Schools and coding clubs teach robotics with machines that pupils program, drop and mend. A supplier of teaching equipment wants a small biped humanoid robot for them: twelve hobby servos, three to each limb, a fixed head with a display, and speech parts, so that it answers spoken commands. It should walk and turn on a table, stand on one foot, kick a light ball, and raise a hand above its head to wave.

A teacher must be able to change any servo with small screwdrivers, without breaking a made part. No plug may do harm when it is offered the wrong way round, and one switch must cut all power. The schools already own chargers for 7.4 V packs with a 5.5 x 2.5 mm barrel plug, and load programs over USB.

This is a cheap product. The maker is a small filament-printing shop that buys in its circuit boards and assembles by hand. It cannot pay for moulds.

| Target | Value |
|---|---|
| Volume | 400 a year |
| Size, arms hanging, leads included | at most 260 high, 240 wide, 120 mm deep |
| Mass, ready to run | at most 550 g |
| Load in each hand, at arm's length | 30 g |
| Running time on one charge | 0.5 h |
| Push on the head, or on anything on the shoulders, while the robot is held | 20 N |
| Tug on any servo lead | 10 N |
| Joint blocked at full power | no broken part |
| Room | dry, 10 to 35 °C |

**Design reasoning**

**What one leg and one arm must bear**

At the 550 g limit the robot weighs 5.4 N. When one foot lifts, all of that hangs beside the other ankle. With the ankles 23.5 mm from the middle, the moment is 5.4 x 0.0235 = 0.127 N m. This is the hardest job in the robot. A hand with 30 g, 101 mm from the shoulder, adds 0.030 N m there.

**1. Servo size: 13 g, with metal gears**

Standard servos weigh about 40 g. Twelve make 480 g and leave 70 g for everything else. Twelve micro servos of 13.4 g make 161 g. Each stalls at 0.18 N m, and I allow a third of that, 0.06 N m, for steady work.

**2. Three axes to a leg: hip pitch, knee pitch, ankle roll**

A leg that places its foot freely needs six axes, and the brief gives it three. Ankle pitch instead of ankle roll would keep the sole level in any stride, but ankle roll must stay, because it moves the weight sideways. The price is that hip and knee must turn by equal and opposite angles to keep the sole flat, and that the robot turns by skidding.

The body's middle lies 5 mm outside the flat of the standing sole, so the robot has to lean. With the centre of mass about 110 mm above the ankle, 12 degrees moves it 110 x sin 12° = 23 mm, which is over the ankle.

**3. Arms: shoulder pitch, shoulder roll, elbow**

Pitch runs to 165 degrees, which lifts the hook well above the head.

| Axis | Need, N m | Working |
|---|---|---|
| Ankle | 0.127, briefly | as above |
| Knee | 0.039 | 10 degree stride: 5.4 N x 42 mm x sin 10° |
| Hip | 0.026 | 70 g leg, centred 60 mm down, lifted 40 degrees |
| Shoulder, both axes | 0.050 | 0.030 plus a 45 g arm centred 45 mm out |
| Elbow | 0.020 | 30 g at 55 mm, plus the forearm |

Only the ankle exceeds 0.06 N m, until the lean is complete.

**4. A pin opposite the horn**

If a leg hung on the servo's shaft alone, 0.127 N m would act on about 3 mm of sleeve, a couple of 42 N. A fork with the horn in one cheek and a pin in the other spreads the thigh's supports 37 mm apart, and the couple falls to 3.4 N. Ten joints get this fork.

Shoulder pitch does not, because the torso is in the way. With the arm straight out it carries about 0.07 N m overhung, a couple of 23 N on the sleeve. That stays open: if the sleeve wears loose, the frame needs a bearing ring round the disc.

**5. Getting a pin into a stiff fork**

Springing the cheeks apart is the simple way. An elbow cheek 4 mm thick and 19.5 mm long would have to open 3.8 mm, a strain of 3 x 4 x 3.8 / (2 x 19.5²) = 6%, and printed PLA breaks before that. So the pin has a head. It goes into the cheek from inside the empty fork, the link slides over the head, and a 1.4 x 12 mm screw draws the head into a V seat. With that screw and the horn out, the joint opens again.

**6. No play at the horn**

Each horn lies in a recess of its own outline, with 0.1 mm a side. Ribs at 5 and 15 mm from the shaft pinch the arm. At stall a rib of a single horn bears 0.18 / 0.010 = 18 N on 2 x 1.1 mm, or 8 MPa.

**7. One frame carries everything**

If two shells held the servos, opening the torso would release the limbs. Instead a single frame holds both shoulder servos, both hip servos, the head, the battery and the board. Chest and backpack are covers with two screws a side. The battery sits in front and the board behind, so they balance. A sliding, snapping door reaches the battery, and its star is the finger grip.

**8. Power and plugs**

- The battery has two lithium cells, 7.4 V, 1,800 mAh, 76 g, and the schools' barrel plug.
- Six stalled servos draw 6 x 0.8 = 4.8 A, so legs and arms each get a 5 V, 8 A converter. A third feeds the logic.
- The rocker switch cuts all power. The USB port carries data only.
- Servo plugs enter keyed pockets in two lead guides. Display and speech have keyed plugs of different series. The microphone's plain plug is harmless when reversed.

**9. Leads**

All servo leads run to the backpack. Those of shoulder roll and elbow pass through keyholes in the shoulder discs, and those of knee and ankle rise behind the knees. They are ordered cut to 100, 165, 220 and 250 mm, so no spare is stowed. Cords, tied in a bow on the guides' posts, take a tug before the plugs do.

**Making**

- There are 21 printed shapes. At 400 sets a year and without moulds, all are filament-printed in PLA, which is stiff and softens at about 55 °C.
- Forked links lie so that the fork's outline is in the layers. The yoke is the exception: it stands on its disc, with nearly solid cheeks.
- Shells, head and speaker box print open side up.
- Pins stand on their heads, solid and in 0.1 mm layers, for a round journal.
- The controller is a bought four-layer FR4 board.
- Screws tap into printed pilots: 1.6 mm for 2 mm screws, 1.1 mm for 1.4 mm screws.

**Assembly**

1. Centre the servos, and screw the shoulder and hip servos into the frame.
2. Put the hip pins into the thighs, slide the thighs up onto the frame, and fit pin screws and horns. Add shins and feet.
3. Fit the yokes while their centre screws can be reached, then upper arms and forearms.
4. Fit board, lead guides, head and speaker box. Plug in and tie the leads.
5. Hold the backpack 50 mm off, plug in its leads, and screw it on. Plug in the speaker from outside. Fit chest, battery and door, and plug in the battery last.

To change a limb servo, take off the backpack and free the servo's lead, take out the horn's screws and the pin's screw, pry out the horn, and slide the link off.

**Check against the brief**

- Volume: not costed. Printing needs no moulds, but the shop's printing hours for 400 sets are still to be worked out.
- Size: met. 236 mm high, against 260; about 212 mm wide over the elbow leads' loops (177 mm over the arms), against 240; about 93 mm deep over the leads behind the legs, against 120.
- Mass: 509 g estimated, 76 g of it for the battery. To be weighed.
- 30 g in each hand: met for torque, 0.050 against 0.06 N m. Wear of the overhung shoulder is to be tested.
- Running time: met by calculation. In steady walking the battery lasts 0.8 x 1.8 / 2.5 = 0.58 h when age has taken a fifth of it. A battery of 1.0 Ah would be 34 g lighter, but would last 1.0 / 2.5 = 0.4 h even when new. The larger one measures 34 x 68 mm, in a bay of 36 x 69 between its ledges. The 2.5 A is still to be measured.
- Push on the head: met by calculation for the threads only. The worst push comes from behind: 20 N x 32 mm / 4 mm = 160 N, shared by two screws, or 3.2 MPa on 25 mm² of thread each. The head's 2.4 mm ears bend at 80 N x 2.6 mm / 8.6 mm³ = 24 MPa, about half of solid PLA's strength; a printed head has to prove them.
- Push on the speaker box: rearward, 20 x 14.3 / 2.6 = 110 N on its screw, or 2.7 MPa on 40 mm² of thread. Its bar is estimated at 27 MPa; to be tested, as is a push on the voice housing.
- Tug on a lead: to be tested.
- Blocked joint: the horn seats bear it, at 8 MPa against PLA's 50 or so; links and gears are to be tested. A servo's 0.8 A stall doesn't trip its 1.1 A fuse; the controller has to see the current and shed the rail. A pupil's program may leave that out, and a resettable fuse that trips below 0.8 A holds only about 0.4 A, while the ankle briefly takes 0.8 x 0.127 / 0.18 = 0.56 A in each step. So each servo has its own switch on the board. A second small controller, which the USB port can't reach, opens it when the servo takes more than 0.65 A for 1 s, and it stays open until the robot is switched off. The cut-off and a servo's heating are to be tested.
- Room: not shown. Servos and converters may warm the PLA round them by 20 °C at most in the warmest room; this is to be measured. A hot car would soften PLA.
- Walking, turning, one foot, kick, spoken commands, loading over USB: to be tested. Wave: met by the ranges; at 165 degrees the hook is 182 + 101 x cos 15° = 280 mm up, and the head's top 236.
- Drops: open. Falls from a table are to be tried before release, and parts that break made thicker.
- Servo change: met, but slow at the torso's shoulder, where the servo needs the arm and the chest off first, and on the left the speaker box too. Screwdrivers open every joint and no made part breaks. The cords' bows open by hand; cable ties would need cutters, and common releasable ties are 4.8 mm wide and the posts' tunnels 3.5 mm. From the first delivery, spares are stocked with leads cut to the four lengths, so that a teacher has none to cut.
- Plugs: met. A spare display with its supply pad first would be miswired, so the pad order is specified.
- One switch: met. There is no separate stop button.

Other weak spots: the robot sags when off, for want of brakes. It has no tilt or foot sensor. A hanging arm's hook meets the thigh when the elbow bends about 28 degrees inward, so the controller's software has to stop it short of that. With all servos stalled the 8 A barrel socket carries 7.9 A at 7.4 V, and more than its rating when the battery runs low. The battery's resettable fuse therefore trips by 8 A, since one that trips at 10 would not protect the socket; it holds about 4 A, and walking takes 2.5 A, or 2.5 x 7.4 / 6.2 = 3.0 A just before the controller sheds the servos at 6.2 V. A warm fuse holds less, so walking on a low battery is to be tested at 35 °C. The leads are still to be tried over the full joint ranges.

design.py (build123d, millimetres) builds the pieces and their assembly, and ends with product, the parts list, where each made piece names the folder of its shop programs. Its other words: bodies: what moves as one, the first standing still; joins: how the copies of a body hold; joints: a tree, each at 0 in the pose drawn; holds_by: the pair that keeps a setting, or hand, or load; flexible: thin and springy; cables: drawn only; order: each copy with the way it comes from, and how far; show: about six seconds of the product at work; yearly: how many are made in a year; spec: the ratings, loads, sizes and flows of such a product; drives: what moves each axis; tools: tool points with their payload; balances: it walks, flies, swims or balances. Part 1 of 3:

FILE: design.py
"""A printed teaching biped: twelve micro servos, three to each limb, a fixed head with a display, and speech parts."""

import math

from build123d import *

# Left and right are the robot's own: its left side lies at +x, and its chest faces -y.

# ---------------------------------------------------------------- axes
ANKLE_X = 23.5
ANKLE_Z = 15
SHIN = 41  # ankle to knee
THIGH = 42  # knee to hip
SHOULDER_Z = 182
ROLL_X = 80.5
UPPER_ARM = 46.5  # roll axis to elbow
KNEE_Z = ANKLE_Z + SHIN
HIP_Z = KNEE_Z + THIGH
ELBOW_Z = SHOULDER_Z - UPPER_ARM
SHOULDER_EARS_X = 42.5

# ---------------------------------------------------------------- MG90S servo: ears on z = 0, shaft along +z, lead toward +x
CASE_L, CASE_W = 22.8, 12.4
CASE_DOWN, CASE_UP = 18.5, 4  # TowerPro's sizes: 32.5 from the floor to the spline's top
CASE_NEAR = 6.1  # shaft to the nearer end
CASE_MID = CASE_NEAR - CASE_L / 2
CASE_SEAMS = (-14, -2)
EAR_SPAN, EAR_PITCH, EAR_T, EAR_HOLE = 32.3, 27.8, 2.3, 2.2
EAR_HOLES = [(CASE_MID + way * EAR_PITCH / 2, 0) for way in (1, -1)]
COLLAR_D, COLLAR_TOP = 11.6, 10
GEAR_COVER_D, GEAR_COVER_X = 5.6, -6.2
SPLINE_D, SPLINE_ROOT, SPLINE_TEETH, SPLINE_TOP = 4.8, 4.4, 21, 14
SHAFT_FOOT = 7  # where the shaft's journal ends in its sleeve
LEAD_Z = -15
WIRE = 1.1

# ---------------------------------------------------------------- forks, horns and pins
GAP = 0.5  # between a link and the cheeks of its fork
SEAT_L, SEAT_W, SEAT_PLAY = 23.3, 12.8, 0.3
LINK_BACK = 3  # the wall behind a seat's floor, which holds the pin's head
SEAT_DEPTH = CASE_DOWN + SEAT_PLAY + LINK_BACK  # from the ears to the back of the link
SEAT_HALF = 7.6  # half of a link's thickness across its servo
LEAD_SLOT = (4.6, 3)
PIN_CHEEK, HORN_CHEEK = 4, 4.5
CHEEK_IN = COLLAR_TOP + 2 * GAP
HORN_TOP = CHEEK_IN + HORN_CHEEK
FORK = PIN_CHEEK + GAP + SEAT_DEPTH + HORN_TOP
FORK_INSIDE = (PIN_CHEEK - FORK / 2, FORK / 2 - HORN_CHEEK)
EARS_Y = FORK / 2 - HORN_TOP  # for the servos whose shafts point to the rear
LINK_FRONT = EARS_Y - SEAT_DEPTH
HORN_HUB, HORN_TIP, HORN_REACH, HORN_T = 7, 4, 18, 1.5
HORN_HOLES, HORN_HOLE = (6.2, 8.4, 13.2, 15.4), 1
HORN_SCREW_AT, HORN_SCREW_HOLE, HORN_SINK = 10.8, 1.5, 0.5
HORN_PLAY = 0.1  # a side: a push fit for arm and hub
HORN_RIBS, HORN_RIB_W, HORN_BITE = (5, 15), 2, 0.03  # ribs on the recess's flanks pinch the arm at its root and its tip
PRY_NOTCH = (4.6, 4.8)
SPLINE_WAY = (5.6, 3.3)  # groove by which the shaft enters its fork
PIN_D, PIN_L, PIN_BORE = 5, 7.3, 5.3  # a running fit in the cheek
PIN_HEAD, PIN_NECK = 8, 6.8  # the octagonal head across its flats, at its rim and at its faces
PIN_LIP, PIN_VEE = 0.4, 1  # from each face of the head to where the V begins, and to the rim
PIN_PROFILE = [(PIN_NECK, 0), (PIN_NECK, -PIN_LIP), (PIN_HEAD, -PIN_VEE), (PIN_HEAD, PIN_VEE - LINK_BACK), (PIN_NECK, PIN_LIP - LINK_BACK), (PIN_NECK, -LINK_BACK)]
PIN_COLLAR = 0.3  # keeps the head level with its slot while the pin lies loose in the cheek
PIN_PLAY, PIN_SLOT_L, PIN_DRIVER = 0.1, 20, 3.2  # a side in the slot that leads to the head's seat, its length, and the way for the driver
# About a left servo's shaft, from its lead: the way in which the pin's slot opens, and the way from which its screw is driven.
PIN_WAYS = {"shoulder roll": (-90, -45), "elbow": (-90, -45), "hip": (0, 45), "knee": (0, -45), "ankle": (90, 135)}
LEAD_IN, EDGE_BREAK = 0.3, 0.5

# ---------------------------------------------------------------- screws: diameter, length
EAR_SCREW, CASE_SCREW, BOARD_SCREW, SMALL_SCREW, HORN_SCREW, SHAFT_SCREW = (2, 8), (2, 6), (2, 12), (1.4, 4), (1.4, 4.5), (2.5, 4)
PILOT, SMALL_PILOT, SCREW_HOLE = 1.6, 1.1, 2.4
PILOT_DEPTH = 7
PIN_SCREW, PIN_SCREW_HOLE = (1.4, 12), 1.5

# ---------------------------------------------------------------- shoulder yoke
DISC_D, DISC_T, DISC_FLAT = 44, 4.5, 21.6
YOKE_CHEEK_W = 16
KEYHOLE_D, KEYHOLE_R, KEYHOLE_ANGLE = 5, 17.5, 40
KEYHOLE_SLIT, KEYHOLE_MOUTH = 1.8, 20
DISC_X = SHOULDER_EARS_X + CHEEK_IN

# ---------------------------------------------------------------- upper arm and forearm, about their servo's shaft
ARM_INNER = -5.4
ARM_TOP, ARM_CROWN = 13.7, 3
BRIDGE_TOP, BRIDGE_T = -22.5, 4.5
ARM_FORK_W, ARM_FORK_OVER, ARM_FORK_CORNER, ARM_FORK_BEVEL = 16.4, 10.3, 4.8, 3
FOREARM_TOP, FOREARM_CROWN, FOREARM_BLOCK = 12, 2, -30.5
BLADE_T, BLADE_REAR, BLADE_START = 3, 8.5, -22
HOOK_START, HOOK_TIP = -49, [(-3.8, -58), (-4.4, -55.4)]  # the tip's outer and inner corner
HOOK_LOAD = (1.5, -54.7)  # where a load hangs in the hook

# ---------------------------------------------------------------- thigh, shin and foot
THIGH_W, THIGH_OVER, THIGH_INNER_T = 18, 10, 3.5
CROSSBAR_H, CROSSBAR_NOSE, CROSSBAR_REACH, CROSSBAR_BLEND = 11, 3, 8.5, 0.8
THIGH_NOTCH = (5, 13, 3)  # depth, how far from the middle it runs out, and the radius of its blends
SHIN_W, SHIN_TOP, SHIN_CROWN = 25, 13.5, 3.5
LEG_INNER_X = ANKLE_X - SHIN_W / 2
LEG_EARS_X = LEG_INNER_X + SEAT_DEPTH  # where the ears of the hip and knee servos bear
SHIN_INSTEP, SHIN_FACET = [(-SEAT_HALF, -10), (-14.5, -13), (-19, -18)], -23.5
SHIN_STEP, SHIN_ARCH = -17.1, -22.3
SHIN_OVER, SHIN_END_R = 9.7, 10.5
FOOT_INNER, FOOT_OUTER = -19, 21.5
SOLE_T, SOLE_BEVEL, HEEL_Y, FOOT_BOX_TOP = 3.5, 2, 26.5, 19.5
TOE_BACK, TOE_H, TOE_FLAT, TOE_NOSE = -29, 17, 2, -37
LEAD_WELL, LEAD_LEDGE = (7, 9), 1.6

# ---------------------------------------------------------------- torso
TORSO_HALF, TORSO_BOTTOM, TORSO_TOP = 32.5, 118.4, 201.4
WAIST_HALF, WAIST_Z = 26.3, 131.5
WALL, SHELL_PLAY = 2, 0.2
FRAME_HALF = TORSO_HALF - WALL - SHELL_PLAY
FRAME_BAR, FRAME_BACK = 6, 2.6
BAY_HALF, BAY_FRONT = 17.8, -14.6  # the battery's ledges reach past its middle
HIP_BAR_Z, HIP_BLOCK_TOP, HIP_LEG_OVER, HIP_WINDOW = 112, 120, 13.5, 12.3
BRACKET_BOTTOM, BRACKET_GUSSET = 160.5, 4
HOOD_TOP, HOOD_T, HOOD_REACH, HOOD_BLEND = 196.5, 2.7, 53, 4
HOOD_TIP_R, HOOD_TAPER = 14, 4.5  # its end is turned down about the shoulder's axis, inside the path of the disc's keyholes
TOP_SLOT_W = 5
SIDE_SCREW_Y, SIDE_SCREW_Z = 3.2, (139, 149)
CHEST_FRONT, CHEST_BEVEL_Y, CHEST_SILL = -20.5, -12, 2.7
COVER_HALF, COVER_SINK, COVER_T, COVER_PLAY, COVER_BEVEL = 21.7, 1.3, 2, 0.3, 0.8
COVER_LAP, COVER_EDGE, RAIL_T = 3, 1, 6.8
COVER_RAMP = (1.5, 8)  # depth and length of the lead-in that presses the battery back
LEAF_W, LEAF_L, LEAF_SLIT = 1.95, 56, 0.9  # the springs in the cover's edges, held at both ends
NUB_H, NUB_FLAT, NUB_DOWN, NUB_FLANKS, NUB_PLAY = 0.85, 1, 33, (45, 25), 0.1  # flanks: holding and entering
STAR_R, STAR_INNER_R, STAR_TIP_R, STAR_BASE, STAR_H, STAR_Z = 17, 6.4, 0.35, 0.8, 4.2, 166.7
PACK_REAR, PACK_WINDOW_Y = 41, 33
PACK_MOUTH_HALF, PACK_MOUTH_Y = 24.5, 19
PACK_FLOOR_SLOT = (-18, 9.5, 24.5)  # for the battery's plug and a USB plug

# ---------------------------------------------------------------- head
HEAD_HALF, HEAD_H, HEAD_R = 16, 35, 3
HEAD_FRONT, HEAD_NAPE, HEAD_REAR = -8.5, 9, 18
HEAD_SLOPE = (18, 25)  # heights between which the back leans out
HEAD_FACE_T, HEAD_WALL, HEAD_FLOOR = 2, 1.8, 4.4
WINDOW, WINDOW_Z = (23, 13.5), 20.6
HEAD_EAR_HALF, HEAD_EAR_W, HEAD_EAR_T, HEAD_GUSSET, HEAD_SCREW = 23, 9, 2.4, 1.2, (19.8, -3.6)
HEAD_LID_T, HEAD_LID_SCREW, HEAD_LID_NOTCH = 1.5, (10, 2.4), (7, 9)
DISPLAY_BOARD, DISPLAY_GLASS = (27.3, 27.3, 1.2), (26.7, 19.3, 1.6)  # 0.96 inch OLED module
DISPLAY_HOLES, DISPLAY_HOLE, DISPLAY_Z, DISPLAY_PINS = (23.3, 23.5), 2, 19, 12.1
DISPLAY_PAD = 2  # keeps the glass clear of the face

# ---------------------------------------------------------------- speech parts
VOICE_HALF, VOICE_FRONT, VOICE_REAR, VOICE_H = 28.5, 19.5, 40.5, 11.5
VOICE_ROOF, VOICE_SKIRT, VOICE_LEG, VOICE_PEG = 1.6, 3.5, 5, 2.6
VOICE_FLOAT = 0.8  # by which the backpack's slots under the left legs are longer than wide
VOICE_SLOT, VOICE_SLOT_PITCH, VOICE_SLOTS = (36, 1.6), 3.3, 5
VOICE_VENT, VOICE_VENT_PITCH, VOICE_VENTS = (10, 0.8), 13, 3  # in the front skirt
SPEECH_BOARD, SPEECH_HOLES, SPEECH_Z = (45, 16, 1.2), (20.4, 5.5), 5.6
DATA_SOCKET, SPEAKER_SOCKET, MIC_HEADER_X = (8, 2), (15, 3.5), 16.5  # under the module
MIC_D, MIC_H, MIC_PROUD, MIC_WALL = 9.7, 4.5, 2, 1.2
SPEAKER_BOX, SPEAKER_BOX_X, SPEAKER_BOX_WALL = (16, 2 * SEAT_HALF, 15.5), 31.5, 1.2
GRILLE_D, GRILLE_SLOT, GRILLE_PITCH, GRILLE_SLOTS, GRILLE_ANGLE = 9.8, 0.55, 1.45, 7, 50
SPEAKER_D, SPEAKER_T = 13, 3
KEY_H, KEY_PLAY = 2, 0.1  # the tongue that locates the speaker box in the lead's slot
SPEAKER_BAR, SPEAKER_GUSSET, SPEAKER_SCREW_AT, SPEAKER_ACCESS = (5.2, 4), 2, (28, 5), 4.6  # the bar by which it is screwed down, and the notch for the driver

# ---------------------------------------------------------------- controller and supply; the board's x is the robot's -x
BOARD_W, BOARD_H, BOARD_T, BOARD_Z, BOARD_CORNER = 58, 74, 1.6, 123, (4, 8)
BOARD_HOLE, BOARD_HOLE_X, BOARD_HOLE_PITCH, BOARD_MID = 2.2, 21, 53, 34.5
BOARD_HOLES = [(way * BOARD_HOLE_X, BOARD_MID + up * BOARD_HOLE_PITCH / 2) for way in (-1, 1) for up in (-1, 1)]
SPACER_D, SPACER_L, SPACER_SEAT = 4, 4, 1
PITCH = 2.54  # pin headers
HEADER_PIN, HEADER_HOLE, HEADER_OUT, HEADER_TAIL, PLUG_L = 0.64, 1, 6, 3, 14
CONTACT_GRIP = 0.04  # by which a plug's spring contacts are narrower than its pins
SERVO_HEADER_X, SERVO_HEADER_STEP = 24, 4
JR_PLUG, JR_KEY = (7.9, 2.6), 0.7  # a servo's JR plug, keyed by two bevelled edges
XH, PH = (2.5, 4.9, 5.75, 7, 0.64, 0.95), (2, 3.9, 4.5, 6, 0.5, 0.75)  # JST sockets: pitch, width beyond the pins, depth, height, pin, hole
JST_WALL, JST_FLOOR, JST_OFFSET, JST_GRIP = 0.6, 1.5, 0.55, 2.2  # the offset is from the pins to the shroud's middle
DISPLAY_SOCKET, SPEECH_SOCKET = (14.5, 56), (-14.5, 56)
GUIDE_HALF, GUIDE_FOOT, GUIDE_CLEAR, GUIDE_T, GUIDE_TOP, GUIDE_PLAY = 5.3, (7, 2), 2.8, 3, 10, 0.15  # the lead guides
TIE_AT, TIE_POST, TIE_BRIDGE, TIE_TUNNEL = 19.5, (3.6, 7), 2, (3.5, 1.8)  # on a lead guide
CORD_D, CORD_BOW, CORD_KNOT = 1, (9, 3.4), 3.2  # the cord, its bow's loops and its knot
BEND, NEST = 5.4, 1.2  # radius of a servo's lead at its middle wire, and the step to the next lead
SWITCH_PADS, SWITCH_PAD_HOLE = [(-16, 18), (-10.5, 18)], 1.4
SOCKET_AT, USB_X = (-3, 13.2), 11.5
SOCKET_BODY, SOCKET_FRONT, SOCKET_AXIS, SOCKET_MOUTH, SOCKET_DEEP = (9, 14.5, 11), 13.7, 6.5, 6.4, 9.5  # 5.5 x 2.5 barrel socket
SOCKET_TABS, SOCKET_TAB, SOCKET_SLOT = [(0, 0, 0), (0, -6, 0), (4.7, -3, 90)], (2.4, 0.4, 3.5), (3, 1)
BARREL_D, BARREL_PIN, GRIP, RELIEF = 5.5, 2.5, (9.6, 16), (7.2, 5.6, 15)
BATTERY, BATTERY_Z, BATTERY_PAD = (34, 17, 68), 160, (20, 6, 30)
SWITCH_RIM, SWITCH_CUT, SWITCH_DEPTH, SWITCH_TAB, SWITCH_TILT = (21, 15, 2), (19.2, 13), 12.5, (0.8, 4.8, 7.5), 10
SWITCH_Z, SWITCH_TAB_X = 180, (0, 7)
RECEPTACLE, RECEPTACLE_BARREL = (3.4, 7, 8), (3, 9)
POWER_WIRE = 1.5  # 20 AWG, good for 11 A

RIGHTWARD, REARWARD, UP = Vector(1, 0, 0), Vector(0, 1, 0), Vector(0, 0, 1)
STANDING = (Align.CENTER, Align.CENTER, Align.MIN)
HANGING = (Align.CENTER, Align.CENTER, Align.MAX)


# ================================================================ helpers
def frame(origin, x_dir, z_dir):
    return Location(Plane(origin, x_dir, z_dir))


def front(y):
    """A sketch plane seen from the front: x across, z up."""
    return Plane.XZ.offset(-y)


def side(x):
    """A sketch plane seen from the left side: y across, z up."""
    return Plane.YZ.offset(x)


def block(xs, ys, zs, mode=Mode.ADD):
    """A box between two values on each axis, in the part that is being built."""
    with Locations((sum(xs) / 2, sum(ys) / 2, sum(zs) / 2)):
        Box(*(abs(b - a) for a, b in (xs, ys, zs)), mode=mode)


def bore(places, d, depth):
    """Holes that start at each place and run along its -z."""
    with Locations(*places):
        Cylinder(d / 2, depth, align=HANGING, mode=Mode.SUBTRACT)


def ease_fork(part, axis, *places):
    """A lead-in round the ends of a fork's cheeks, whose inner faces lie at these places along the axis."""
    rounds = part.edges().filter_by(GeomType.CIRCLE)
    chamfer([edge for at in places for edge in rounds.filter_by_position(axis, at - 0.01, at + 0.01)], LEAD_IN)


def break_edges(part, axis, *ends):
    """A small bevel round the first (0) or last (-1) face along the axis."""
    chamfer([edge for end in ends for edge in part.faces().sort_by(axis)[end].outer_wire().edges()], EDGE_BREAK)


def both_sides(points):
    """A right half outline and its mirror image, as one outline."""
    return [*points, *((-x, y) for x, y in reversed(points))]


def star_points(outer, inner, count):
    return [((inner if k % 2 else outer) * math.sin(k * math.pi / count), (inner if k % 2 else outer) * math.cos(k * math.pi / count)) for k in range(2 * count)]


def horn_outline(arms, play=0.0):
    with BuildSketch() as outline:
        tip, hub, reach = HORN_TIP / 2 + play, HORN_HUB / 2 - 0.4 + play, HORN_REACH - HORN_TIP / 2
        Circle(HORN_HUB / 2 + play)
        with PolarLocations(0, arms):
            Polygon((0, -hub), (reach, -tip), (reach, tip), (0, hub), align=None)
        with PolarLocations(reach, arms):
            Circle(tip)
    return outline.sketch


def pin_head():
    """Hangs from z = 0: an octagon whose rim is a V."""
    with BuildPart() as head:
        for across, z in PIN_PROFILE:
            with BuildSketch(Plane.XY.offset(z)):
                RegularPolygon(across / 2, 8, major_radius=False, rotation=22.5)
        loft(ruled=True)
    return head.part


def pin_seat(slot_way, screw_way):
    """What a link's back wall gives up for its pin, below z = 0: the head's seat, the slot that leads to it, the driver's way and the screw's pilot"""
    wall, turn = [(across / 2 + PIN_PLAY, z) for across, z in reversed([(PIN_NECK, SEAT_PLAY), *PIN_PROFILE[1:]])], math.copysign(1, slot_way - screw_way)
    slot, screw_axes = (Plane.XY.rotated((0, 0, way)) for way in (slot_way, screw_way))
    with BuildPart() as seat:
        add(pin_head())
        with BuildSketch(Plane((0, 0, 0), slot.y_dir, slot.x_dir)):
            Polygon(*both_sides(wall), align=None)
        extrude(amount=PIN_SLOT_L, dir=slot.x_dir)
        with BuildSketch(screw_axes.offset(SEAT_PLAY)):
            Polygon((PIN_NECK / 2, -turn * PIN_DRIVER / 2), (PIN_SLOT_L, -turn * PIN_DRIVER / 2), (PIN_SLOT_L, turn * PIN_SLOT_L), (PIN_NECK / 2, turn * PIN_NECK / 2), align=None)
        extrude(amount=LINK_BACK + SEAT_PLAY, dir=-UP)
        with Locations(screw_axes.location * PIN_SCREW_AT):
            Cylinder(SMALL_PILOT / 2, PIN_SCREW[1] + GAP, align=HANGING)
            Cylinder(PIN_SCREW_HOLE / 2, (PIN_HEAD + PIN_NECK) / 2 + LEAD_IN, align=HANGING)  # leads the screw's point in
    return seat.part


def servo_seat(open_side, lead_way, window=CASE_DOWN + SEAT_PLAY, pin=None):
    """What a link gives up for its servo, in the servo's coordinates: the pocket, open to one side, the lead's slot, the pilots, and the seat of the named joint's pin."""
    ends, floor, out = (CASE_MID - SEAT_L / 2, CASE_MID + SEAT_L / 2), -CASE_DOWN - SEAT_PLAY, open_side * CASE_W
    with BuildPart() as seat:
        block(ends, (-SEAT_W / 2, SEAT_W / 2), (floor, 1))
        block(ends, (0, out), (-window, 1))
        with BuildSketch():
            with Locations((CASE_MID, (out - open_side * SEAT_W / 2) / 2)):
                Rectangle(SEAT_L + 2 * LEAD_IN, SEAT_W / 2 + CASE_W + 2 * LEAD_IN)
        extrude(amount=-LEAD_IN, taper=45)
        if lead_way:
            block((CASE_NEAR, CASE_NEAR + lead_way), (-open_side * LEAD_SLOT[0] / 2, out), (LEAD_Z - LEAD_SLOT[1] / 2, LEAD_Z + LEAD_SLOT[1] / 2))
        with Locations(*EAR_HOLES):
            Cylinder(PILOT / 2, PILOT_DEPTH, align=HANGING)
        if pin:
            add(Pos(0, 0, floor) * pin_seat(*PIN_WAYS[pin]))
    return seat.part


def horn_seat(arms=1, entry=None, notch=1):
    """What a cheek gives up for its horn, in the horn's coordinates: recess, hub hole, pilots, pry notch and the groove for the shaft.

    The ribs carry the torque without play (18 N and 8 MPa each at stall); the screw only keeps the arm down."""
    with BuildPart() as seat:
        with BuildSketch(Plane.XY.offset(HORN_TOP - HORN_T)):
            add(horn_outline(arms, HORN_PLAY))
            for at in HORN_RIBS:
                with PolarLocations(at, arms):
                    Rectangle(HORN_RIB_W, HORN_HUB, mode=Mode.SUBTRACT)
            add(horn_outline(arms, -HORN_BITE))
            if notch:
                with Locations((HORN_SCREW_AT, notch * PRY_NOTCH[1] / 2)):
                    Rectangle(*PRY_NOTCH)
        extrude(amount=HORN_T)
        loft([Plane.XY.offset(HORN_TOP - LEAD_IN - HORN_PLAY) * horn_outline(arms, -HORN_PLAY), Plane.XY.offset(HORN_TOP) * horn_outline(arms, LEAD_IN)], ruled=True)
        with Locations((0, 0, CHEEK_IN)):
            Cylinder(HORN_HUB / 2 + HORN_PLAY, HORN_CHEEK, align=STANDING)
            with PolarLocations(HORN_SCREW_AT, arms):
                Cylinder(SMALL_PILOT / 2, HORN_CHEEK, align=STANDING)
            if entry is not None:
                Box(CASE_L, *SPLINE_WAY, rotation=(0, 0, entry), align=(Align.MIN, Align.CENTER, Align.MIN))
    return seat.part


def pin_bore(cheek=PIN_CHEEK):
    """The bearing hole in the other cheek, with a lead-in at each end, in the servo's coordinates."""
    inner, r = -SEAT_DEPTH - GAP, PIN_BORE / 2
    with BuildPart() as hole:
        with BuildSketch(Plane.XZ):
            Polygon((0, inner), (0, inner - cheek), (r + LEAD_IN, inner - cheek), (r, inner - cheek + LEAD_IN), (r, inner - LEAD_IN), (r + LEAD_IN, inner), align=None)
        revolve(axis=Axis.Z)
    return hole.part


def other_hand(part):
    with BuildPart() as mirrored:
        add(mirror(part, about=Plane.YZ, mode=Mode.PRIVATE))
    return mirrored.part


def torso_outline(inset=0.0):
    """The torso seen from the front, with its bevelled waist."""
    lean = math.atan2(TORSO_HALF - WAIST_HALF, WAIST_Z - TORSO_BOTTOM)
    waist = WAIST_HALF - inset * (1 - math.sin(lean)) / math.cos(lean)
    return both_sides([(waist, TORSO_BOTTOM + inset), (TORSO_HALF - inset, WAIST_Z + inset * math.tan(lean / 2)), (TORSO_HALF - inset, TORSO_TOP - inset)])


def frame_room(y_way):
    """What a shell leaves free for the frame, and its four screw holes."""
    ys = (0, y_way * (SEAT_HALF + SHELL_PLAY))
    with BuildPart() as room:
        block((-TORSO_HALF, TORSO_HALF), ys, (BRACKET_BOTTOM - BRACKET_GUSSET - SHELL_PLAY, TORSO_TOP))
        block((-TORSO_HALF, TORSO_HALF), ys, (TORSO_BOTTOM, WAIST_Z))
        with Locations(*[(0, y_way * SIDE_SCREW_Y, z) for z in SIDE_SCREW_Z]):
            Cylinder(SCREW_HOLE / 2, 2 * TORSO_HALF, rotation=(0, 90, 0))
    return room.part


def cover_section(thick, play=0.0):
    """The chest cover or its groove, seen from above: its bevelled edges run behind the rails' lips."""
    face, edge, land = CHEST_FRONT + COVER_SINK, COVER_HALF + COVER_LAP + play, COVER_EDGE + play
    return both_sides([(edge, face), (edge, face + land), (edge - thick + land, face + thick)])


def cover_nubs(play=0.0):
    """The nubs on the cover's two leaves or their notches in the rails, seen from the front."""
    edge, level = COVER_HALF + COVER_LAP, TORSO_TOP - NUB_DOWN
    above, below = (NUB_FLAT / 2 + NUB_H / math.tan(math.radians(flank)) for flank in NUB_FLANKS)
    with BuildSketch() as nubs:
        Polygon((edge, level - below), (edge + NUB_H, level - NUB_FLAT / 2), (edge + NUB_H, level + NUB_FLAT / 2), (edge, level + above), align=None)
        if play:
            offset(amount=play, kind=Kind.INTERSECTION)
        mirror(about=Plane.YZ)
    return nubs.sketch


def jr_section(play=0.0):
    """A servo's plug or its pocket, seen from above."""
    with BuildSketch() as section:
        Rectangle(JR_PLUG[0] + 2 * play, JR_PLUG[1] + 2 * play)
        chamfer(section.vertices().group_by(Axis.Y)[-1], JR_KEY + play * (2 - math.sqrt(2)))
    return section.sketch


# ================================================================ where things stand
JOINTS = ("shoulder pitch", "shoulder roll", "elbow", "hip", "knee", "ankle")
HEADER_ORDER = ("hip", "knee", "ankle", "elbow", "shoulder roll", "shoulder pitch")
SIDES = {"left": 1, "right": -1}


def station(hand, joint):
    """The place of a servo's ears, the ways that its lead and its shaft point, and the way that its horn points."""
    s = SIDES[hand]
    out = RIGHTWARD * s
    return {
        "shoulder pitch": ((s * SHOULDER_EARS_X, 0, SHOULDER_Z), UP, out, UP),
        "shoulder roll": ((s * ROLL_X, EARS_Y, SHOULDER_Z), UP, REARWARD, -out),
        "elbow": ((s * ROLL_X, EARS_Y, ELBOW_Z), UP, REARWARD, UP),
        "hip": ((s * LEG_EARS_X, 0, HIP_Z), -UP, out, -UP),
        "knee": ((s * LEG_EARS_X, 0, KNEE_Z), UP, out, UP),
        "ankle": ((s * ANKLE_X, EARS_Y, ANKLE_Z), -out, REARWARD, UP),
    }[joint]


def servo_at(hand, joint):
    at, lead, shaft, _ = station(hand, joint)
    return frame(at, lead, shaft)


def horn_at(hand, joint):
    at, _, shaft, arm = station(hand, joint)
    return frame(at, arm, shaft)


def header_xy(hand, joint):
    """On the board: one column for each side, with the leg's headers below the arm's."""
    return (-SIDES[hand] * SERVO_HEADER_X, BOARD_MID + pin_row(len(JOINTS), SERVO_HEADER_STEP)[HEADER_ORDER.index(joint)][0])


def pin_row(count, pitch=PITCH):
    return [((k - (count - 1) / 2) * pitch, 0) for k in range(count)]


def seat_way(hand, joint):
    """The way in which a servo's seat is open."""
    inward = -RIGHTWARD * SIDES[hand]
    return {"shoulder pitch": -REARWARD, "shoulder roll": inward, "elbow": inward, "hip": REARWARD, "knee": REARWARD, "ankle": UP}[joint]


def pin_at(hand, joint):
    """The top of a pivot pin's head, level with the seat's floor; its x points to its screw's head."""
    return servo_at(hand, joint) * Pos(0, 0, -CASE_DOWN - SEAT_PLAY) * Rot(0, 0, SIDES[hand] * PIN_WAYS[joint][1])


def pin_ways(hand, joint):
    """The way in which a pin's slot is open, and the way from which its screw is driven."""
    return [Plane(servo_at(hand, joint) * Rot(0, 0, SIDES[hand] * way)).x_dir for way in PIN_WAYS[joint]]


AXES = [(hand, joint) for hand in SIDES for joint in JOINTS]
FORKED = [axis for axis in AXES if axis[1] != "shoulder pitch"]
SHOULDERS = [axis for axis in AXES if axis not in FORKED]
PIN_SCREW_AT = frame((PIN_NECK / 2, 0, -LINK_BACK / 2), UP, RIGHTWARD)  # on a pivot pin
ARM_SERVO = frame((0, EARS_Y, 0), UP, REARWARD)  # in an arm link; its -y is the inner side
BOARD_Y = SEAT_HALF - SPACER_SEAT + SPACER_L
BOARD_AT = frame((0, BOARD_Y, BOARD_Z), -RIGHTWARD, REARWARD)
BOARD_TOP = BOARD_AT * Pos(0, 0, BOARD_T)
SIDE_SCREWS = [frame((s * TORSO_HALF, way * SIDE_SCREW_Y, z), UP, RIGHTWARD * s) for way in (-1, 1) for s in (1, -1) for z in SIDE_SCREW_Z]
HEAD_SCREWS = [(s * HEAD_SCREW[0], HEAD_SCREW[1]) for s in (1, -1)]
HEAD_AT = Pos(0, 0, TORSO_TOP)
DISPLAY_IN_HEAD = frame((0, HEAD_FRONT + HEAD_FACE_T + DISPLAY_PAD, DISPLAY_Z), -RIGHTWARD, REARWARD)
DISPLAY_CORNERS = [(i * DISPLAY_HOLES[0] / 2, j * DISPLAY_HOLES[1] / 2) for i in (-1, 1) for j in (-1, 1)]
LID_SCREWS = [frame((s * HEAD_LID_SCREW[0], HEAD_NAPE, HEAD_LID_SCREW[1]), RIGHTWARD, REARWARD) for s in (1, -1)]
VOICE_Y = (VOICE_FRONT + VOICE_REAR) / 2
VOICE_LEGS = [(s * (VOICE_HALF - VOICE_LEG / 2), y) for s in (1, -1) for y in (VOICE_FRONT + VOICE_LEG / 2, VOICE_REAR - VOICE_LEG / 2)]
VOICE_SCREWS, VOICE_PEGS = VOICE_LEGS[::2], VOICE_LEGS[1::2]  # in the front and the rear legs
SPEECH_SCREWS = [(s * SPEECH_HOLES[0], VOICE_Y + s * SPEECH_HOLES[1], SPEECH_Z) for s in (1, -1)]
MIC_AT = (0, VOICE_REAR + MIC_D / 2 - MIC_WALL + GAP, VOICE_H + MIC_PROUD - MIC_H)
MIC_HEADER = frame((MIC_HEADER_X, 0, -PITCH / 2), REARWARD, RIGHTWARD)  # on the speech module
DATA_SOCKET_AT = frame((*DATA_SOCKET, JST_OFFSET - PH[2] / 2), RIGHTWARD, -REARWARD)
SPEAKER_SOCKET_AT = frame((*SPEAKER_SOCKET, JST_OFFSET - PH[2] / 2), -RIGHTWARD, REARWARD)
SIGNAL_SOCKETS = [(Location(DISPLAY_SOCKET, -90), XH), (Location(SPEECH_SOCKET, 90), PH)]  # on the board: of two series, so that their plugs can't be swapped
GUIDE_TURN = {"left": Rot(0, 0, 180), "right": Rot(0, 0, 0)}  # the two columns of servo plugs have their ground outward
SADDLE = PITCH + PLUG_L + BEND - WIRE / 2  # above the board, where the leads lie on a tie's post
BAY_BACK = SEAT_HALF - FRAME_BACK


# ================================================================ printed pieces: torso
def make_torso_frame():
    """The spine of the robot: battery bay, shoulder brackets with their hoods, and the two hip legs."""
    hip_end, waist = HIP_Z - HIP_LEG_OVER - GAP, WAIST_HALF - WALL
    with BuildPart() as part:
        with BuildSketch(front(0)):
            with BuildLine():
                Polyline((0, HIP_BAR_Z), (LEG_INNER_X, HIP_BAR_Z), (LEG_INNER_X, hip_end + 1.5), (LEG_INNER_X + 1.5, hip_end), (LEG_EARS_X, hip_end), (LEG_EARS_X, HIP_BLOCK_TOP),
                         (waist + 1, HIP_BLOCK_TOP), (FRAME_HALF, WAIST_Z), (FRAME_HALF, BRACKET_BOTTOM - BRACKET_GUSSET), (TORSO_HALF, BRACKET_BOTTOM - BRACKET_GUSSET))
                RadiusArc((TORSO_HALF, BRACKET_BOTTOM - BRACKET_GUSSET), (SHOULDER_EARS_X, BRACKET_BOTTOM), 4 * BRACKET_GUSSET)
                Polyline((SHOULDER_EARS_X, BRACKET_BOTTOM), (SHOULDER_EARS_X, HOOD_TOP - HOOD_T), (HOOD_REACH, HOOD_TOP - HOOD_T), (HOOD_REACH, HOOD_TOP), (TORSO_HALF + HOOD_BLEND, HOOD_TOP))
                RadiusArc((TORSO_HALF + HOOD_BLEND, HOOD_TOP), (TORSO_HALF, HOOD_TOP + HOOD_BLEND), HOOD_BLEND)
                Polyline((TORSO_HALF, HOOD_TOP + HOOD_BLEND), (TORSO_HALF, TORSO_TOP), (0, TORSO_TOP), (0, HIP_BAR_Z))
            make_face()
        extrude(amount=SEAT_HALF, both=True)
        block((SHOULDER_EARS_X, HOOD_REACH), (SEAT_W / 2, SEAT_HALF), (BRACKET_BOTTOM, HOOD_TOP))  # back wall of the hood
        corner = math.hypot(SEAT_HALF, HOOD_TOP - SHOULDER_Z) + LEAD_IN
        with BuildSketch(Plane.XY.offset(SHOULDER_Z)):  # the hood's end slopes away from the disc, and lifts the arm's leads as they pass
            Polygon((HOOD_REACH, HOOD_TIP_R), (HOOD_REACH, corner), (HOOD_REACH - HOOD_TAPER, corner), align=None)
        revolve(axis=Axis((0, 0, SHOULDER_Z), RIGHTWARD), revolution_arc=180, mode=Mode.SUBTRACT)
        with BuildSketch(side(LEG_INNER_X)):  # the hip leg's end is round about the hip's axis, like the shin's top
            with Locations((0, HIP_Z)):
                Rectangle(2 * SEAT_HALF, HIP_LEG_OVER + 1, align=(Align.CENTER, Align.MAX))
                Circle(HIP_LEG_OVER, mode=Mode.SUBTRACT)
        extrude(amount=SEAT_DEPTH, mode=Mode.SUBTRACT)
        add(servo_at("left", "shoulder pitch") * servo_seat(1, CASE_L), mode=Mode.SUBTRACT)
        add(servo_at("left", "hip") * servo_seat(1, CASE_W, pin="hip"), mode=Mode.SUBTRACT)
        add(servo_at("left", "hip") * servo_seat(-1, 0, window=HIP_WINDOW), mode=Mode.SUBTRACT)
        slot_x = SHOULDER_EARS_X + LEAD_Z
        block((slot_x - TOP_SLOT_W / 2, slot_x + TOP_SLOT_W / 2), (-SEAT_HALF, LEAD_SLOT[0] / 2), (HOOD_TOP, TORSO_TOP), Mode.SUBTRACT)
        block((0, BAY_HALF), (-SEAT_HALF, BAY_BACK), (TORSO_BOTTOM, TORSO_TOP - FRAME_BAR), Mode.SUBTRACT)
        for way in (-1, 1):  # ledges that carry the battery while the cover is open; no finger fits behind it, but it lies loose and slides out when the robot is tipped forward
            ledge = BATTERY_Z + way * (BATTERY[2] / 2 + GAP)
            block((BATTERY[0] / 3, BAY_HALF + WALL), (BAY_FRONT, BAY_BACK), (ledge, ledge + way * WALL))
        block((BAY_HALF, BAY_HALF + WALL), (BAY_FRONT, BAY_BACK), (BATTERY_Z - BATTERY[2] / 2 - GAP, BATTERY_Z + BATTERY[2] / 2 + GAP))
        bore(SIDE_SCREWS[:2] + SIDE_SCREWS[4:6], PILOT, PILOT_DEPTH + WALL)
        bore([(*HEAD_SCREWS[0], TORSO_TOP)], PILOT, PILOT_DEPTH)
        spacers = [BOARD_AT * Pos(*hole) for hole in BOARD_HOLES if hole[0] < 0]
        bore(spacers, SPACER_D + 2 * SHELL_PLAY, SPACER_L)
        bore(spacers, PILOT, BOARD_SCREW[1] - GUIDE_FOOT[1])
        mirror(about=Plane.YZ)
        bore([(*SPEAKER_SCREW_AT, TORSO_TOP)], PILOT, BOARD_SCREW[1] - SPEAKER_BAR[1] + 1)
        bore([(0, -1, TORSO_BOTTOM)], GRIP[0] + 1, TORSO_BOTTOM - HIP_BAR_Z)  # the battery's plug passes here
    return part.part


def make_chest():
    """The front shell, with the rails in which the cover slides."""
    lean = math.atan2(TORSO_HALF - WAIST_HALF, CHEST_BEVEL_Y - CHEST_FRONT)
    rail_back, inner = CHEST_FRONT + RAIL_T, TORSO_HALF - WALL
    inner_bevel = CHEST_BEVEL_Y + WALL * math.tan(lean / 2)
    with BuildPart() as cavity:
        with BuildSketch(front(CHEST_FRONT)):
            Polygon(*torso_outline(WALL), align=None)
        extrude(amount=-CHEST_FRONT, dir=REARWARD)
        with BuildSketch(Plane.XY.offset(TORSO_BOTTOM + CHEST_SILL)):
            Polygon(*both_sides([(inner - (inner_bevel - rail_back) * math.tan(lean), rail_back), (inner, inner_bevel), (inner, 0)]), align=None)
        extrude(amount=TORSO_TOP - TORSO_BOTTOM, mode=Mode.INTERSECT)
    with BuildPart() as part:
        with BuildSketch(Plane.XY.offset(TORSO_BOTTOM)):
            Polygon(*both_sides([(WAIST_HALF, CHEST_FRONT), (TORSO_HALF, CHEST_BEVEL_Y), (TORSO_HALF, -SHELL_PLAY / 2)]), align=None)
        extrude(amount=TORSO_TOP - TORSO_BOTTOM)
        with BuildSketch(front(CHEST_FRONT)):
            Polygon(*torso_outline(), align=None)
        extrude(amount=-CHEST_FRONT, dir=REARWARD, mode=Mode.INTERSECT)
        add(cavity.part, mode=Mode.SUBTRACT)
        add(frame_room(-1), mode=Mode.SUBTRACT)
        block((-COVER_HALF, COVER_HALF), (rail_back, 0), (TORSO_BOTTOM, TORSO_BOTTOM + CHEST_SILL), Mode.SUBTRACT)  # the slit behind the sill airs the battery
        with BuildSketch(Plane.XY.offset(TORSO_BOTTOM + CHEST_SILL)):
            Polygon(*cover_section(COVER_LAP + COVER_EDGE + 2 * COVER_PLAY, COVER_PLAY), align=None)
            with Locations((0, CHEST_FRONT / 2)):
                Rectangle(2 * COVER_HALF, -CHEST_FRONT)
        extrude(amount=TORSO_TOP - TORSO_BOTTOM, mode=Mode.SUBTRACT)
        with BuildSketch(front(CHEST_FRONT + COVER_SINK)):
            add(cover_nubs(NUB_PLAY))
        extrude(amount=COVER_EDGE + COVER_PLAY, dir=REARWARD, mode=Mode.SUBTRACT)
    return part.part


def make_chest_cover():
    """The battery door: it slides down the rails onto the sill, and its flange closes the top.

    Behind each rail's lip its edge is a leaf with a nub. They bend 0.55 (2 N, 16 MPa), ride in with 3.5 N, click home, and let go with 7.5 N on the star."""
    half, face, sill = COVER_HALF - COVER_PLAY, CHEST_FRONT + COVER_SINK, TORSO_BOTTOM + CHEST_SILL
    back, slit = face + COVER_T, COVER_HALF + COVER_LAP - LEAF_W - LEAF_SLIT / 2
    with BuildPart() as part:
        with BuildSketch(Plane.XY.offset(sill)):
            Polygon(*cover_section(COVER_T), align=None)
        extrude(amount=TORSO_TOP - sill)
        chamfer(part.edges().group_by(Axis.Z)[-1].sort_by(Axis.Y)[0], COVER_BEVEL)
        with BuildSketch(side(0)):
            Polygon((back, sill), (back, sill + COVER_RAMP[1]), (back - COVER_RAMP[0], sill), align=None)
        extrude(amount=BAY_HALF, both=True, mode=Mode.SUBTRACT)
        with BuildSketch(front(face)):
            with Locations((slit, TORSO_TOP - NUB_DOWN), (-slit, TORSO_TOP - NUB_DOWN)):
                SlotOverall(LEAF_L, LEAF_SLIT, rotation=90)
        extrude(amount=COVER_T, dir=REARWARD, mode=Mode.SUBTRACT)
        with BuildSketch(front(face)):
            add(cover_nubs())
        extrude(amount=COVER_EDGE, dir=REARWARD)
        block((-half, half), (back, HEAD_FRONT - GAP), (TORSO_TOP - WALL, TORSO_TOP))
    return part.part


def make_star():
    corners = [Vector(x, y, STAR_BASE) for x, y in star_points(STAR_R, STAR_INNER_R, 5)]
    facets = [Face(Wire.make_polygon([a, b, (0, 0, STAR_H)])) for a, b in zip(corners, corners[1:] + corners[:1])]
    with BuildPart() as part:
        with BuildSketch():
            Polygon(*star_points(STAR_R, STAR_INNER_R, 5), align=None)
        extrude(amount=STAR_BASE)
        add(Solid(Shell([*facets, Face(Wire.make_polygon(corners))])).fix())
        with BuildSketch() as blunted:
            Polygon(*star_points(STAR_R, STAR_INNER_R, 5), align=None)
            fillet(blunted.vertices().sort_by_distance((0, 0, 0))[5:], STAR_TIP_R)
        extrude(amount=STAR_H, dir=UP, mode=Mode.INTERSECT)
    return part.part

def make_backpack():
    """The rear shell over the controller. Arm leads enter by the mouth in its top, leg leads by the windows in its bevels."""
    inside = PACK_REAR - WALL
    with BuildPart() as part:
        with BuildSketch(front(PACK_REAR)):
            Polygon(*torso_outline(), align=None)
        extrude(amount=PACK_REAR - SHELL_PLAY / 2, dir=-REARWARD)
        with BuildSketch(front(inside)):
            Polygon(*torso_outline(WALL), align=None)
        extrude(amount=inside, dir=-REARWARD, mode=Mode.SUBTRACT)
        add(frame_room(1), mode=Mode.SUBTRACT)
        block((-PACK_MOUTH_HALF, PACK_MOUTH_HALF), (0, PACK_MOUTH_Y), (TORSO_TOP - WALL, TORSO_TOP), Mode.SUBTRACT)
        block(PACK_FLOOR_SLOT[:2], (0, PACK_FLOOR_SLOT[2]), (TORSO_BOTTOM, TORSO_BOTTOM + WALL), Mode.SUBTRACT)
        for s in (1, -1):
            block((s * (WAIST_HALF - WALL - 1), s * TORSO_HALF), (0, PACK_WINDOW_Y), (TORSO_BOTTOM, WAIST_Z), Mode.SUBTRACT)
        with BuildSketch(Plane.XY.offset(TORSO_TOP)):  # round holes locate the voice housing's right legs, and slots take up the prints' scatter at its left ones
            for (left, right), d in ((VOICE_PEGS, VOICE_PEG + 2 * SHELL_PLAY), (VOICE_SCREWS, SCREW_HOLE)):
                with Locations(right):
                    Circle(d / 2)
                with Locations(left):
                    SlotOverall(d + VOICE_FLOAT, d)
        extrude(amount=-WALL, mode=Mode.SUBTRACT)
        with BuildSketch(front(PACK_REAR)):  # cut-out of a 21 x 15 rocker switch
            with Locations((0, SWITCH_Z)):
                Rectangle(SWITCH_CUT[0] + SHELL_PLAY, SWITCH_CUT[1])
        extrude(amount=WALL, dir=-REARWARD, mode=Mode.SUBTRACT)
    return part.part


def make_lead_guide():
    """Stands over a column of servo headers on two of the board's screws, with +x outward

    Each pocket takes a JR plug one way round only. The leads are tied to the two posts, so that a pull on them ends at the frame."""
    screw, rows = BOARD_HOLE_PITCH / 2, [(0, along) for along, _ in pin_row(len(JOINTS), SERVO_HEADER_STEP)]
    end, riser, comb, deck = screw + GUIDE_FOOT[0] / 2, screw - GUIDE_FOOT[0] / 2, rows[-1][1] + SERVO_HEADER_STEP * 0.75, GUIDE_CLEAR + GUIDE_T
    with BuildPart() as part:
        with BuildSketch(side(0)):
            Polygon(*both_sides([(riser - WALL, GUIDE_CLEAR), (riser - WALL, 0), (end, 0), (end, GUIDE_FOOT[1]), (riser, GUIDE_FOOT[1]), (riser, deck), (comb, deck), (comb, GUIDE_TOP)]), align=None)
        extrude(amount=GUIDE_HALF, both=True)
        with BuildSketch():
            with Locations(*rows):
                add(jr_section(GUIDE_PLAY))
        extrude(amount=GUIDE_TOP, mode=Mode.SUBTRACT)
        chamfer([edge for mouth in part.faces().sort_by(Axis.Z)[-1].inner_wires() for edge in mouth.edges()], LEAD_IN)
        with Locations((0, TIE_AT, deck), (0, -TIE_AT, deck)):
            Box(*TIE_POST, SADDLE - deck, align=STANDING)
            with Locations((0, 0, SADDLE - deck - TIE_BRIDGE)):
                Box(TIE_POST[0], *TIE_TUNNEL, align=HANGING, mode=Mode.SUBTRACT)
        bore([(BOARD_HOLE_X - SERVO_HEADER_X, way * screw, GUIDE_FOOT[1]) for way in (1, -1)], BOARD_HOLE, GUIDE_FOOT[1])
    return part.part


# ================================================================ printed pieces: head and speech housings, standing on z = 0
def head_profile(inset=0.0):
    """The back of the head seen from the side, from the floor to the crown."""
    lean = math.atan2(HEAD_REAR - HEAD_NAPE, HEAD_SLOPE[1] - HEAD_SLOPE[0])
    rise = inset * math.tan(lean / 2)
    return [(HEAD_NAPE - inset, 0), (HEAD_NAPE - inset, HEAD_SLOPE[0] + rise), (HEAD_REAR - inset, HEAD_SLOPE[1] + rise), (HEAD_REAR - inset, HEAD_H)]


def make_head():
    inner, face = HEAD_HALF - HEAD_WALL, HEAD_FRONT + HEAD_FACE_T
    with BuildPart() as part:
        with BuildSketch(side(0)):
            Polygon((HEAD_FRONT, 0), *head_profile(), (HEAD_FRONT, HEAD_H), align=None)
        extrude(amount=HEAD_HALF, both=True)
        fillet(part.edges().filter_by(Axis.Y).group_by(Axis.Z)[-1], HEAD_R)
        chamfer([edge for edge in part.faces().sort_by(Axis.Y)[0].edges() if edge.center().Z > 1], GAP)
        with BuildSketch() as ears:
            with Locations((0, HEAD_FRONT + HEAD_EAR_W / 2)):
                Rectangle(2 * HEAD_EAR_HALF, HEAD_EAR_W)
            fillet(ears.vertices().group_by(Axis.Y)[-1], HEAD_R)
            chamfer(ears.vertices().group_by(Axis.Y)[0], 1.5)
        extrude(amount=HEAD_EAR_T)
        for s in (1, -1):  # gussets at the ears' roots
            with BuildSketch(front(HEAD_FRONT + GAP)):
                Polygon((s * HEAD_HALF, HEAD_EAR_T), (s * (HEAD_HALF + HEAD_GUSSET), HEAD_EAR_T), (s * HEAD_HALF, HEAD_EAR_T + 2 * HEAD_GUSSET), align=None)
            extrude(amount=HEAD_EAR_W - GAP, dir=REARWARD)
        bore([(*screw, HEAD_EAR_T) for screw in HEAD_SCREWS], SCREW_HOLE, HEAD_EAR_T)
        with BuildSketch(front(face)) as room:
            with Locations((0, HEAD_FLOOR)):
                Rectangle(2 * inner, HEAD_H - HEAD_WALL - HEAD_FLOOR, align=(Align.CENTER, Align.MIN))
            fillet(room.vertices().group_by(Axis.Y)[-1], HEAD_R - HEAD_WALL)
        extrude(amount=HEAD_REAR - face, dir=REARWARD, mode=Mode.SUBTRACT)
        block((-inner, inner), (HEAD_NAPE - HEAD_LID_T, HEAD_NAPE), (0, HEAD_FLOOR), Mode.SUBTRACT)  # rebate for the lid
        with BuildSketch(front(HEAD_FRONT)):
            with Locations((0, WINDOW_Z)):
                RectangleRounded(*WINDOW, GAP)
        extrude(amount=HEAD_FACE_T, dir=REARWARD, mode=Mode.SUBTRACT)
        with BuildSketch(Plane(DISPLAY_IN_HEAD)):  # pads under the display's corners
            with Locations(*[(x * 1.03, y * 1.03) for x, y in DISPLAY_CORNERS]):
                Rectangle(5, 4.4)
        extrude(amount=-DISPLAY_PAD)
        bore([DISPLAY_IN_HEAD * Pos(*corner) for corner in DISPLAY_CORNERS], SMALL_PILOT, DISPLAY_PAD + HEAD_FACE_T - 0.6)
        bore(LID_SCREWS, PILOT, PILOT_DEPTH)
    return part.part


def make_head_lid():
    """Closes the back of the head; the display's lead leaves by its notch"""
    half, top = HEAD_HALF - HEAD_WALL - SHELL_PLAY, HEAD_H - HEAD_WALL - SHELL_PLAY
    with BuildPart() as part:
        with BuildSketch(side(0)):
            Polygon(*head_profile(), *reversed(head_profile(HEAD_LID_T)), align=None)
        extrude(amount=half, both=True)
        with BuildSketch(front(0)) as outline:
            Rectangle(2 * half, top, align=(Align.CENTER, Align.MIN))
            chamfer(outline.vertices().group_by(Axis.Y)[-1], 1)
            Rectangle(*HEAD_LID_NOTCH, align=(Align.CENTER, Align.MIN), mode=Mode.SUBTRACT)
        extrude(amount=HEAD_REAR, dir=REARWARD, mode=Mode.INTERSECT)
        bore(LID_SCREWS, BOARD_HOLE, HEAD_LID_T)
    return part.part


def make_voice_housing():
    """A slotted roof on four legs over the speech module, with a cup for the microphone."""
    under, size = VOICE_H - VOICE_ROOF, (2 * VOICE_HALF, VOICE_REAR - VOICE_FRONT)
    with BuildPart() as part:
        with BuildSketch(Plane.XY.offset(VOICE_H)):
            with Locations((0, VOICE_Y)):
                RectangleRounded(*size, 1)
        extrude(amount=-VOICE_SKIRT)
        break_edges(part, Axis.Z, -1)
        with BuildSketch(Plane.XY.offset(under)):
            with Locations((0, VOICE_Y)):
                Rectangle(size[0] - 2 * VOICE_ROOF, size[1] - 2 * VOICE_ROOF)
        extrude(amount=-VOICE_SKIRT, mode=Mode.SUBTRACT)
        with BuildSketch():
            with Locations(*VOICE_LEGS):
                RectangleRounded(VOICE_LEG, VOICE_LEG, 1)
        extrude(amount=under)
        with Locations(*VOICE_SCREWS):
            Cylinder(PILOT / 2, PILOT_DEPTH, align=STANDING, mode=Mode.SUBTRACT)
        with Locations(*VOICE_PEGS):
            Cylinder(VOICE_PEG / 2, WALL, align=HANGING)
        chamfer(part.edges().group_by(Axis.Z)[0], LEAD_IN)
        with Locations(*SPEECH_SCREWS):  # bosses for the module
            with Locations((0, 0, SPEECH_BOARD[2])):
                Cylinder(2, under - SPEECH_Z - SPEECH_BOARD[2], align=STANDING)
            Cylinder(SMALL_PILOT / 2, SMALL_SCREW[1] + 1, align=STANDING, mode=Mode.SUBTRACT)
        with BuildSketch(Plane.XY.offset(VOICE_H)):
            with Locations((0, VOICE_Y)):
                with GridLocations(0, VOICE_SLOT_PITCH, 1, VOICE_SLOTS):
                    Rectangle(*VOICE_SLOT)
        extrude(amount=-VOICE_ROOF, mode=Mode.SUBTRACT)
        with BuildSketch(front(VOICE_FRONT)):
            with Locations((0, under - VOICE_VENT[1] / 2)):
                with GridLocations(VOICE_VENT_PITCH, 0, VOICE_VENTS, 1):
                    Rectangle(*VOICE_VENT)
        extrude(amount=VOICE_ROOF, dir=REARWARD, mode=Mode.SUBTRACT)
        with Locations((*MIC_AT[:2], VOICE_H)):
            Cylinder(MIC_D / 2 + MIC_WALL, VOICE_SKIRT, align=HANGING)
        with Locations(MIC_AT):
            Cylinder(MIC_D / 2 + SHELL_PLAY / 2, MIC_H, align=STANDING, mode=Mode.SUBTRACT)
            Cylinder(MIC_D / 2 - MIC_WALL, VOICE_SKIRT, align=HANGING, mode=Mode.SUBTRACT)
    return part.part


def make_speaker_box():
    """Is screwed to the left shoulder, over the slot from which the shoulder servo's lead rises. The speaker and that lead's plug pass through the window in its floor."""
    wide, deep, high = SPEAKER_BOX
    wall, slot_x = SPEAKER_BOX_WALL, SHOULDER_EARS_X + LEAD_Z - SPEAKER_BOX_X
    inside, bar, screw_at = wide / 2 - wall, deep - SPEAKER_BAR[0], (SPEAKER_SCREW_AT[0] - SPEAKER_BOX_X, SPEAKER_SCREW_AT[1] + SEAT_HALF)
    with BuildPart() as part:
        with BuildSketch(front(0)):
            with Locations((0, high / 2)):
                RectangleRounded(wide, high, 1)
        extrude(amount=deep, dir=REARWARD)
        with BuildSketch(front(wall)):
            with Locations((0, high / 2)):
                Circle(SPEAKER_D / 2 + SHELL_PLAY / 2)
        extrude(amount=SPEAKER_T, dir=REARWARD, mode=Mode.SUBTRACT)
        block((-inside, inside), (wall + SPEAKER_T, deep), (0, high - wall), Mode.SUBTRACT)
        with BuildSketch():
            Polygon(*both_sides([(inside - SPEAKER_GUSSET, bar), (inside, bar - SPEAKER_GUSSET), (inside, deep)]), align=None)
        extrude(amount=SPEAKER_BAR[1], dir=UP)
        bore([(*screw_at, SPEAKER_BAR[1])], SCREW_HOLE, SPEAKER_BAR[1])
        with BuildSketch(Plane.XY.offset(high)):
            SlotCenterPoint((screw_at[0], deep), screw_at, SPEAKER_ACCESS)
        extrude(amount=-wall, mode=Mode.SUBTRACT)
        with BuildSketch(front(0)) as tongue:
            with Locations((slot_x, -KEY_H / 2)):
                Rectangle(TOP_SLOT_W - 2 * KEY_PLAY, KEY_H)
            chamfer(tongue.vertices().group_by(Axis.Y)[0], EDGE_BREAK)
        extrude(amount=wall + SPEAKER_T, dir=REARWARD)
        with BuildSketch(front(0)) as grille:
            with Locations(Location((0, high / 2), GRILLE_ANGLE)):
                with GridLocations(0, GRILLE_PITCH, 1, GRILLE_SLOTS):
                    Rectangle(GRILLE_D, GRILLE_SLOT)
                Circle(GRILLE_D / 2, mode=Mode.INTERSECT)
        extrude(amount=wall, dir=REARWARD, mode=Mode.SUBTRACT)
    return part.part


# ================================================================ printed pieces: limbs
def keyhole_centre(way):
    angle = math.radians(KEYHOLE_ANGLE)
    return (-KEYHOLE_R * math.sin(angle), way * KEYHOLE_R * math.cos(angle))


def make_shoulder_yoke():
    """The same piece on both sides: a disc with two funnelled keyholes for the arm's leads, and the cheeks of the roll joint."""
    disc = DISC_X - ROLL_X
    mouth = Vector(-math.sin(math.radians(KEYHOLE_MOUTH)), math.cos(math.radians(KEYHOLE_MOUTH)))
    with BuildPart() as part:
        for y, thick in ((-FORK / 2, PIN_CHEEK), (FORK / 2 - HORN_CHEEK, HORN_CHEEK)):
            with BuildSketch(front(y)):
                Circle(YOKE_CHEEK_W / 2)
                Rectangle(-disc - DISC_T, YOKE_CHEEK_W, align=(Align.MAX, Align.CENTER))
            extrude(amount=thick, dir=REARWARD)
        ease_fork(part, Axis.Y, *FORK_INSIDE)
        chamfer([edge for end in (0, -1) for edge in part.faces().sort_by(Axis.Y)[end].edges().sort_by(Axis.X)[1:]], EDGE_BREAK)
        with BuildSketch(side(disc)):
            Circle(DISC_D / 2)
        extrude(amount=DISC_T)
        break_edges(part, Axis.X, 0)
        with BuildSketch(side(disc)):
            Circle(DISC_D / 2)
            Rectangle(2 * DISC_FLAT, DISC_D, mode=Mode.INTERSECT)
        extrude(amount=YOKE_CHEEK_W - disc, mode=Mode.INTERSECT)
        with BuildSketch(side(disc)):
            for way in (1, -1):
                centre, turn, rim = Vector(keyhole_centre(way)), *(Vector(mouth.X * r, way * mouth.Y * r) for r in (KEYHOLE_R + 0.5, DISC_D / 2 + 1))
                with Locations(centre):
                    Circle(KEYHOLE_D / 2)
                SlotCenterPoint((centre + turn) / 2, turn, KEYHOLE_SLIT)
                SlotCenterPoint((turn + rim) / 2, rim, KEYHOLE_SLIT)
        extrude(amount=DISC_T, mode=Mode.SUBTRACT)
        with Locations(*[frame((x, *keyhole_centre(way)), UP, inward) for way in (1, -1) for x, inward in ((disc, RIGHTWARD), (disc + DISC_T, -RIGHTWARD))]):
            Cone(KEYHOLE_D / 2 + EDGE_BREAK, KEYHOLE_D / 2 - EDGE_BREAK, 2 * EDGE_BREAK, align=STANDING, mode=Mode.SUBTRACT)
        add(frame((disc - CHEEK_IN, 0, 0), UP, RIGHTWARD) * horn_seat(arms=2, notch=0), mode=Mode.SUBTRACT)
        add(frame((0, EARS_Y, 0), -RIGHTWARD, REARWARD) * horn_seat(entry=180, notch=-1), mode=Mode.SUBTRACT)
        add(ARM_SERVO * pin_bore(), mode=Mode.SUBTRACT)
    return part.part
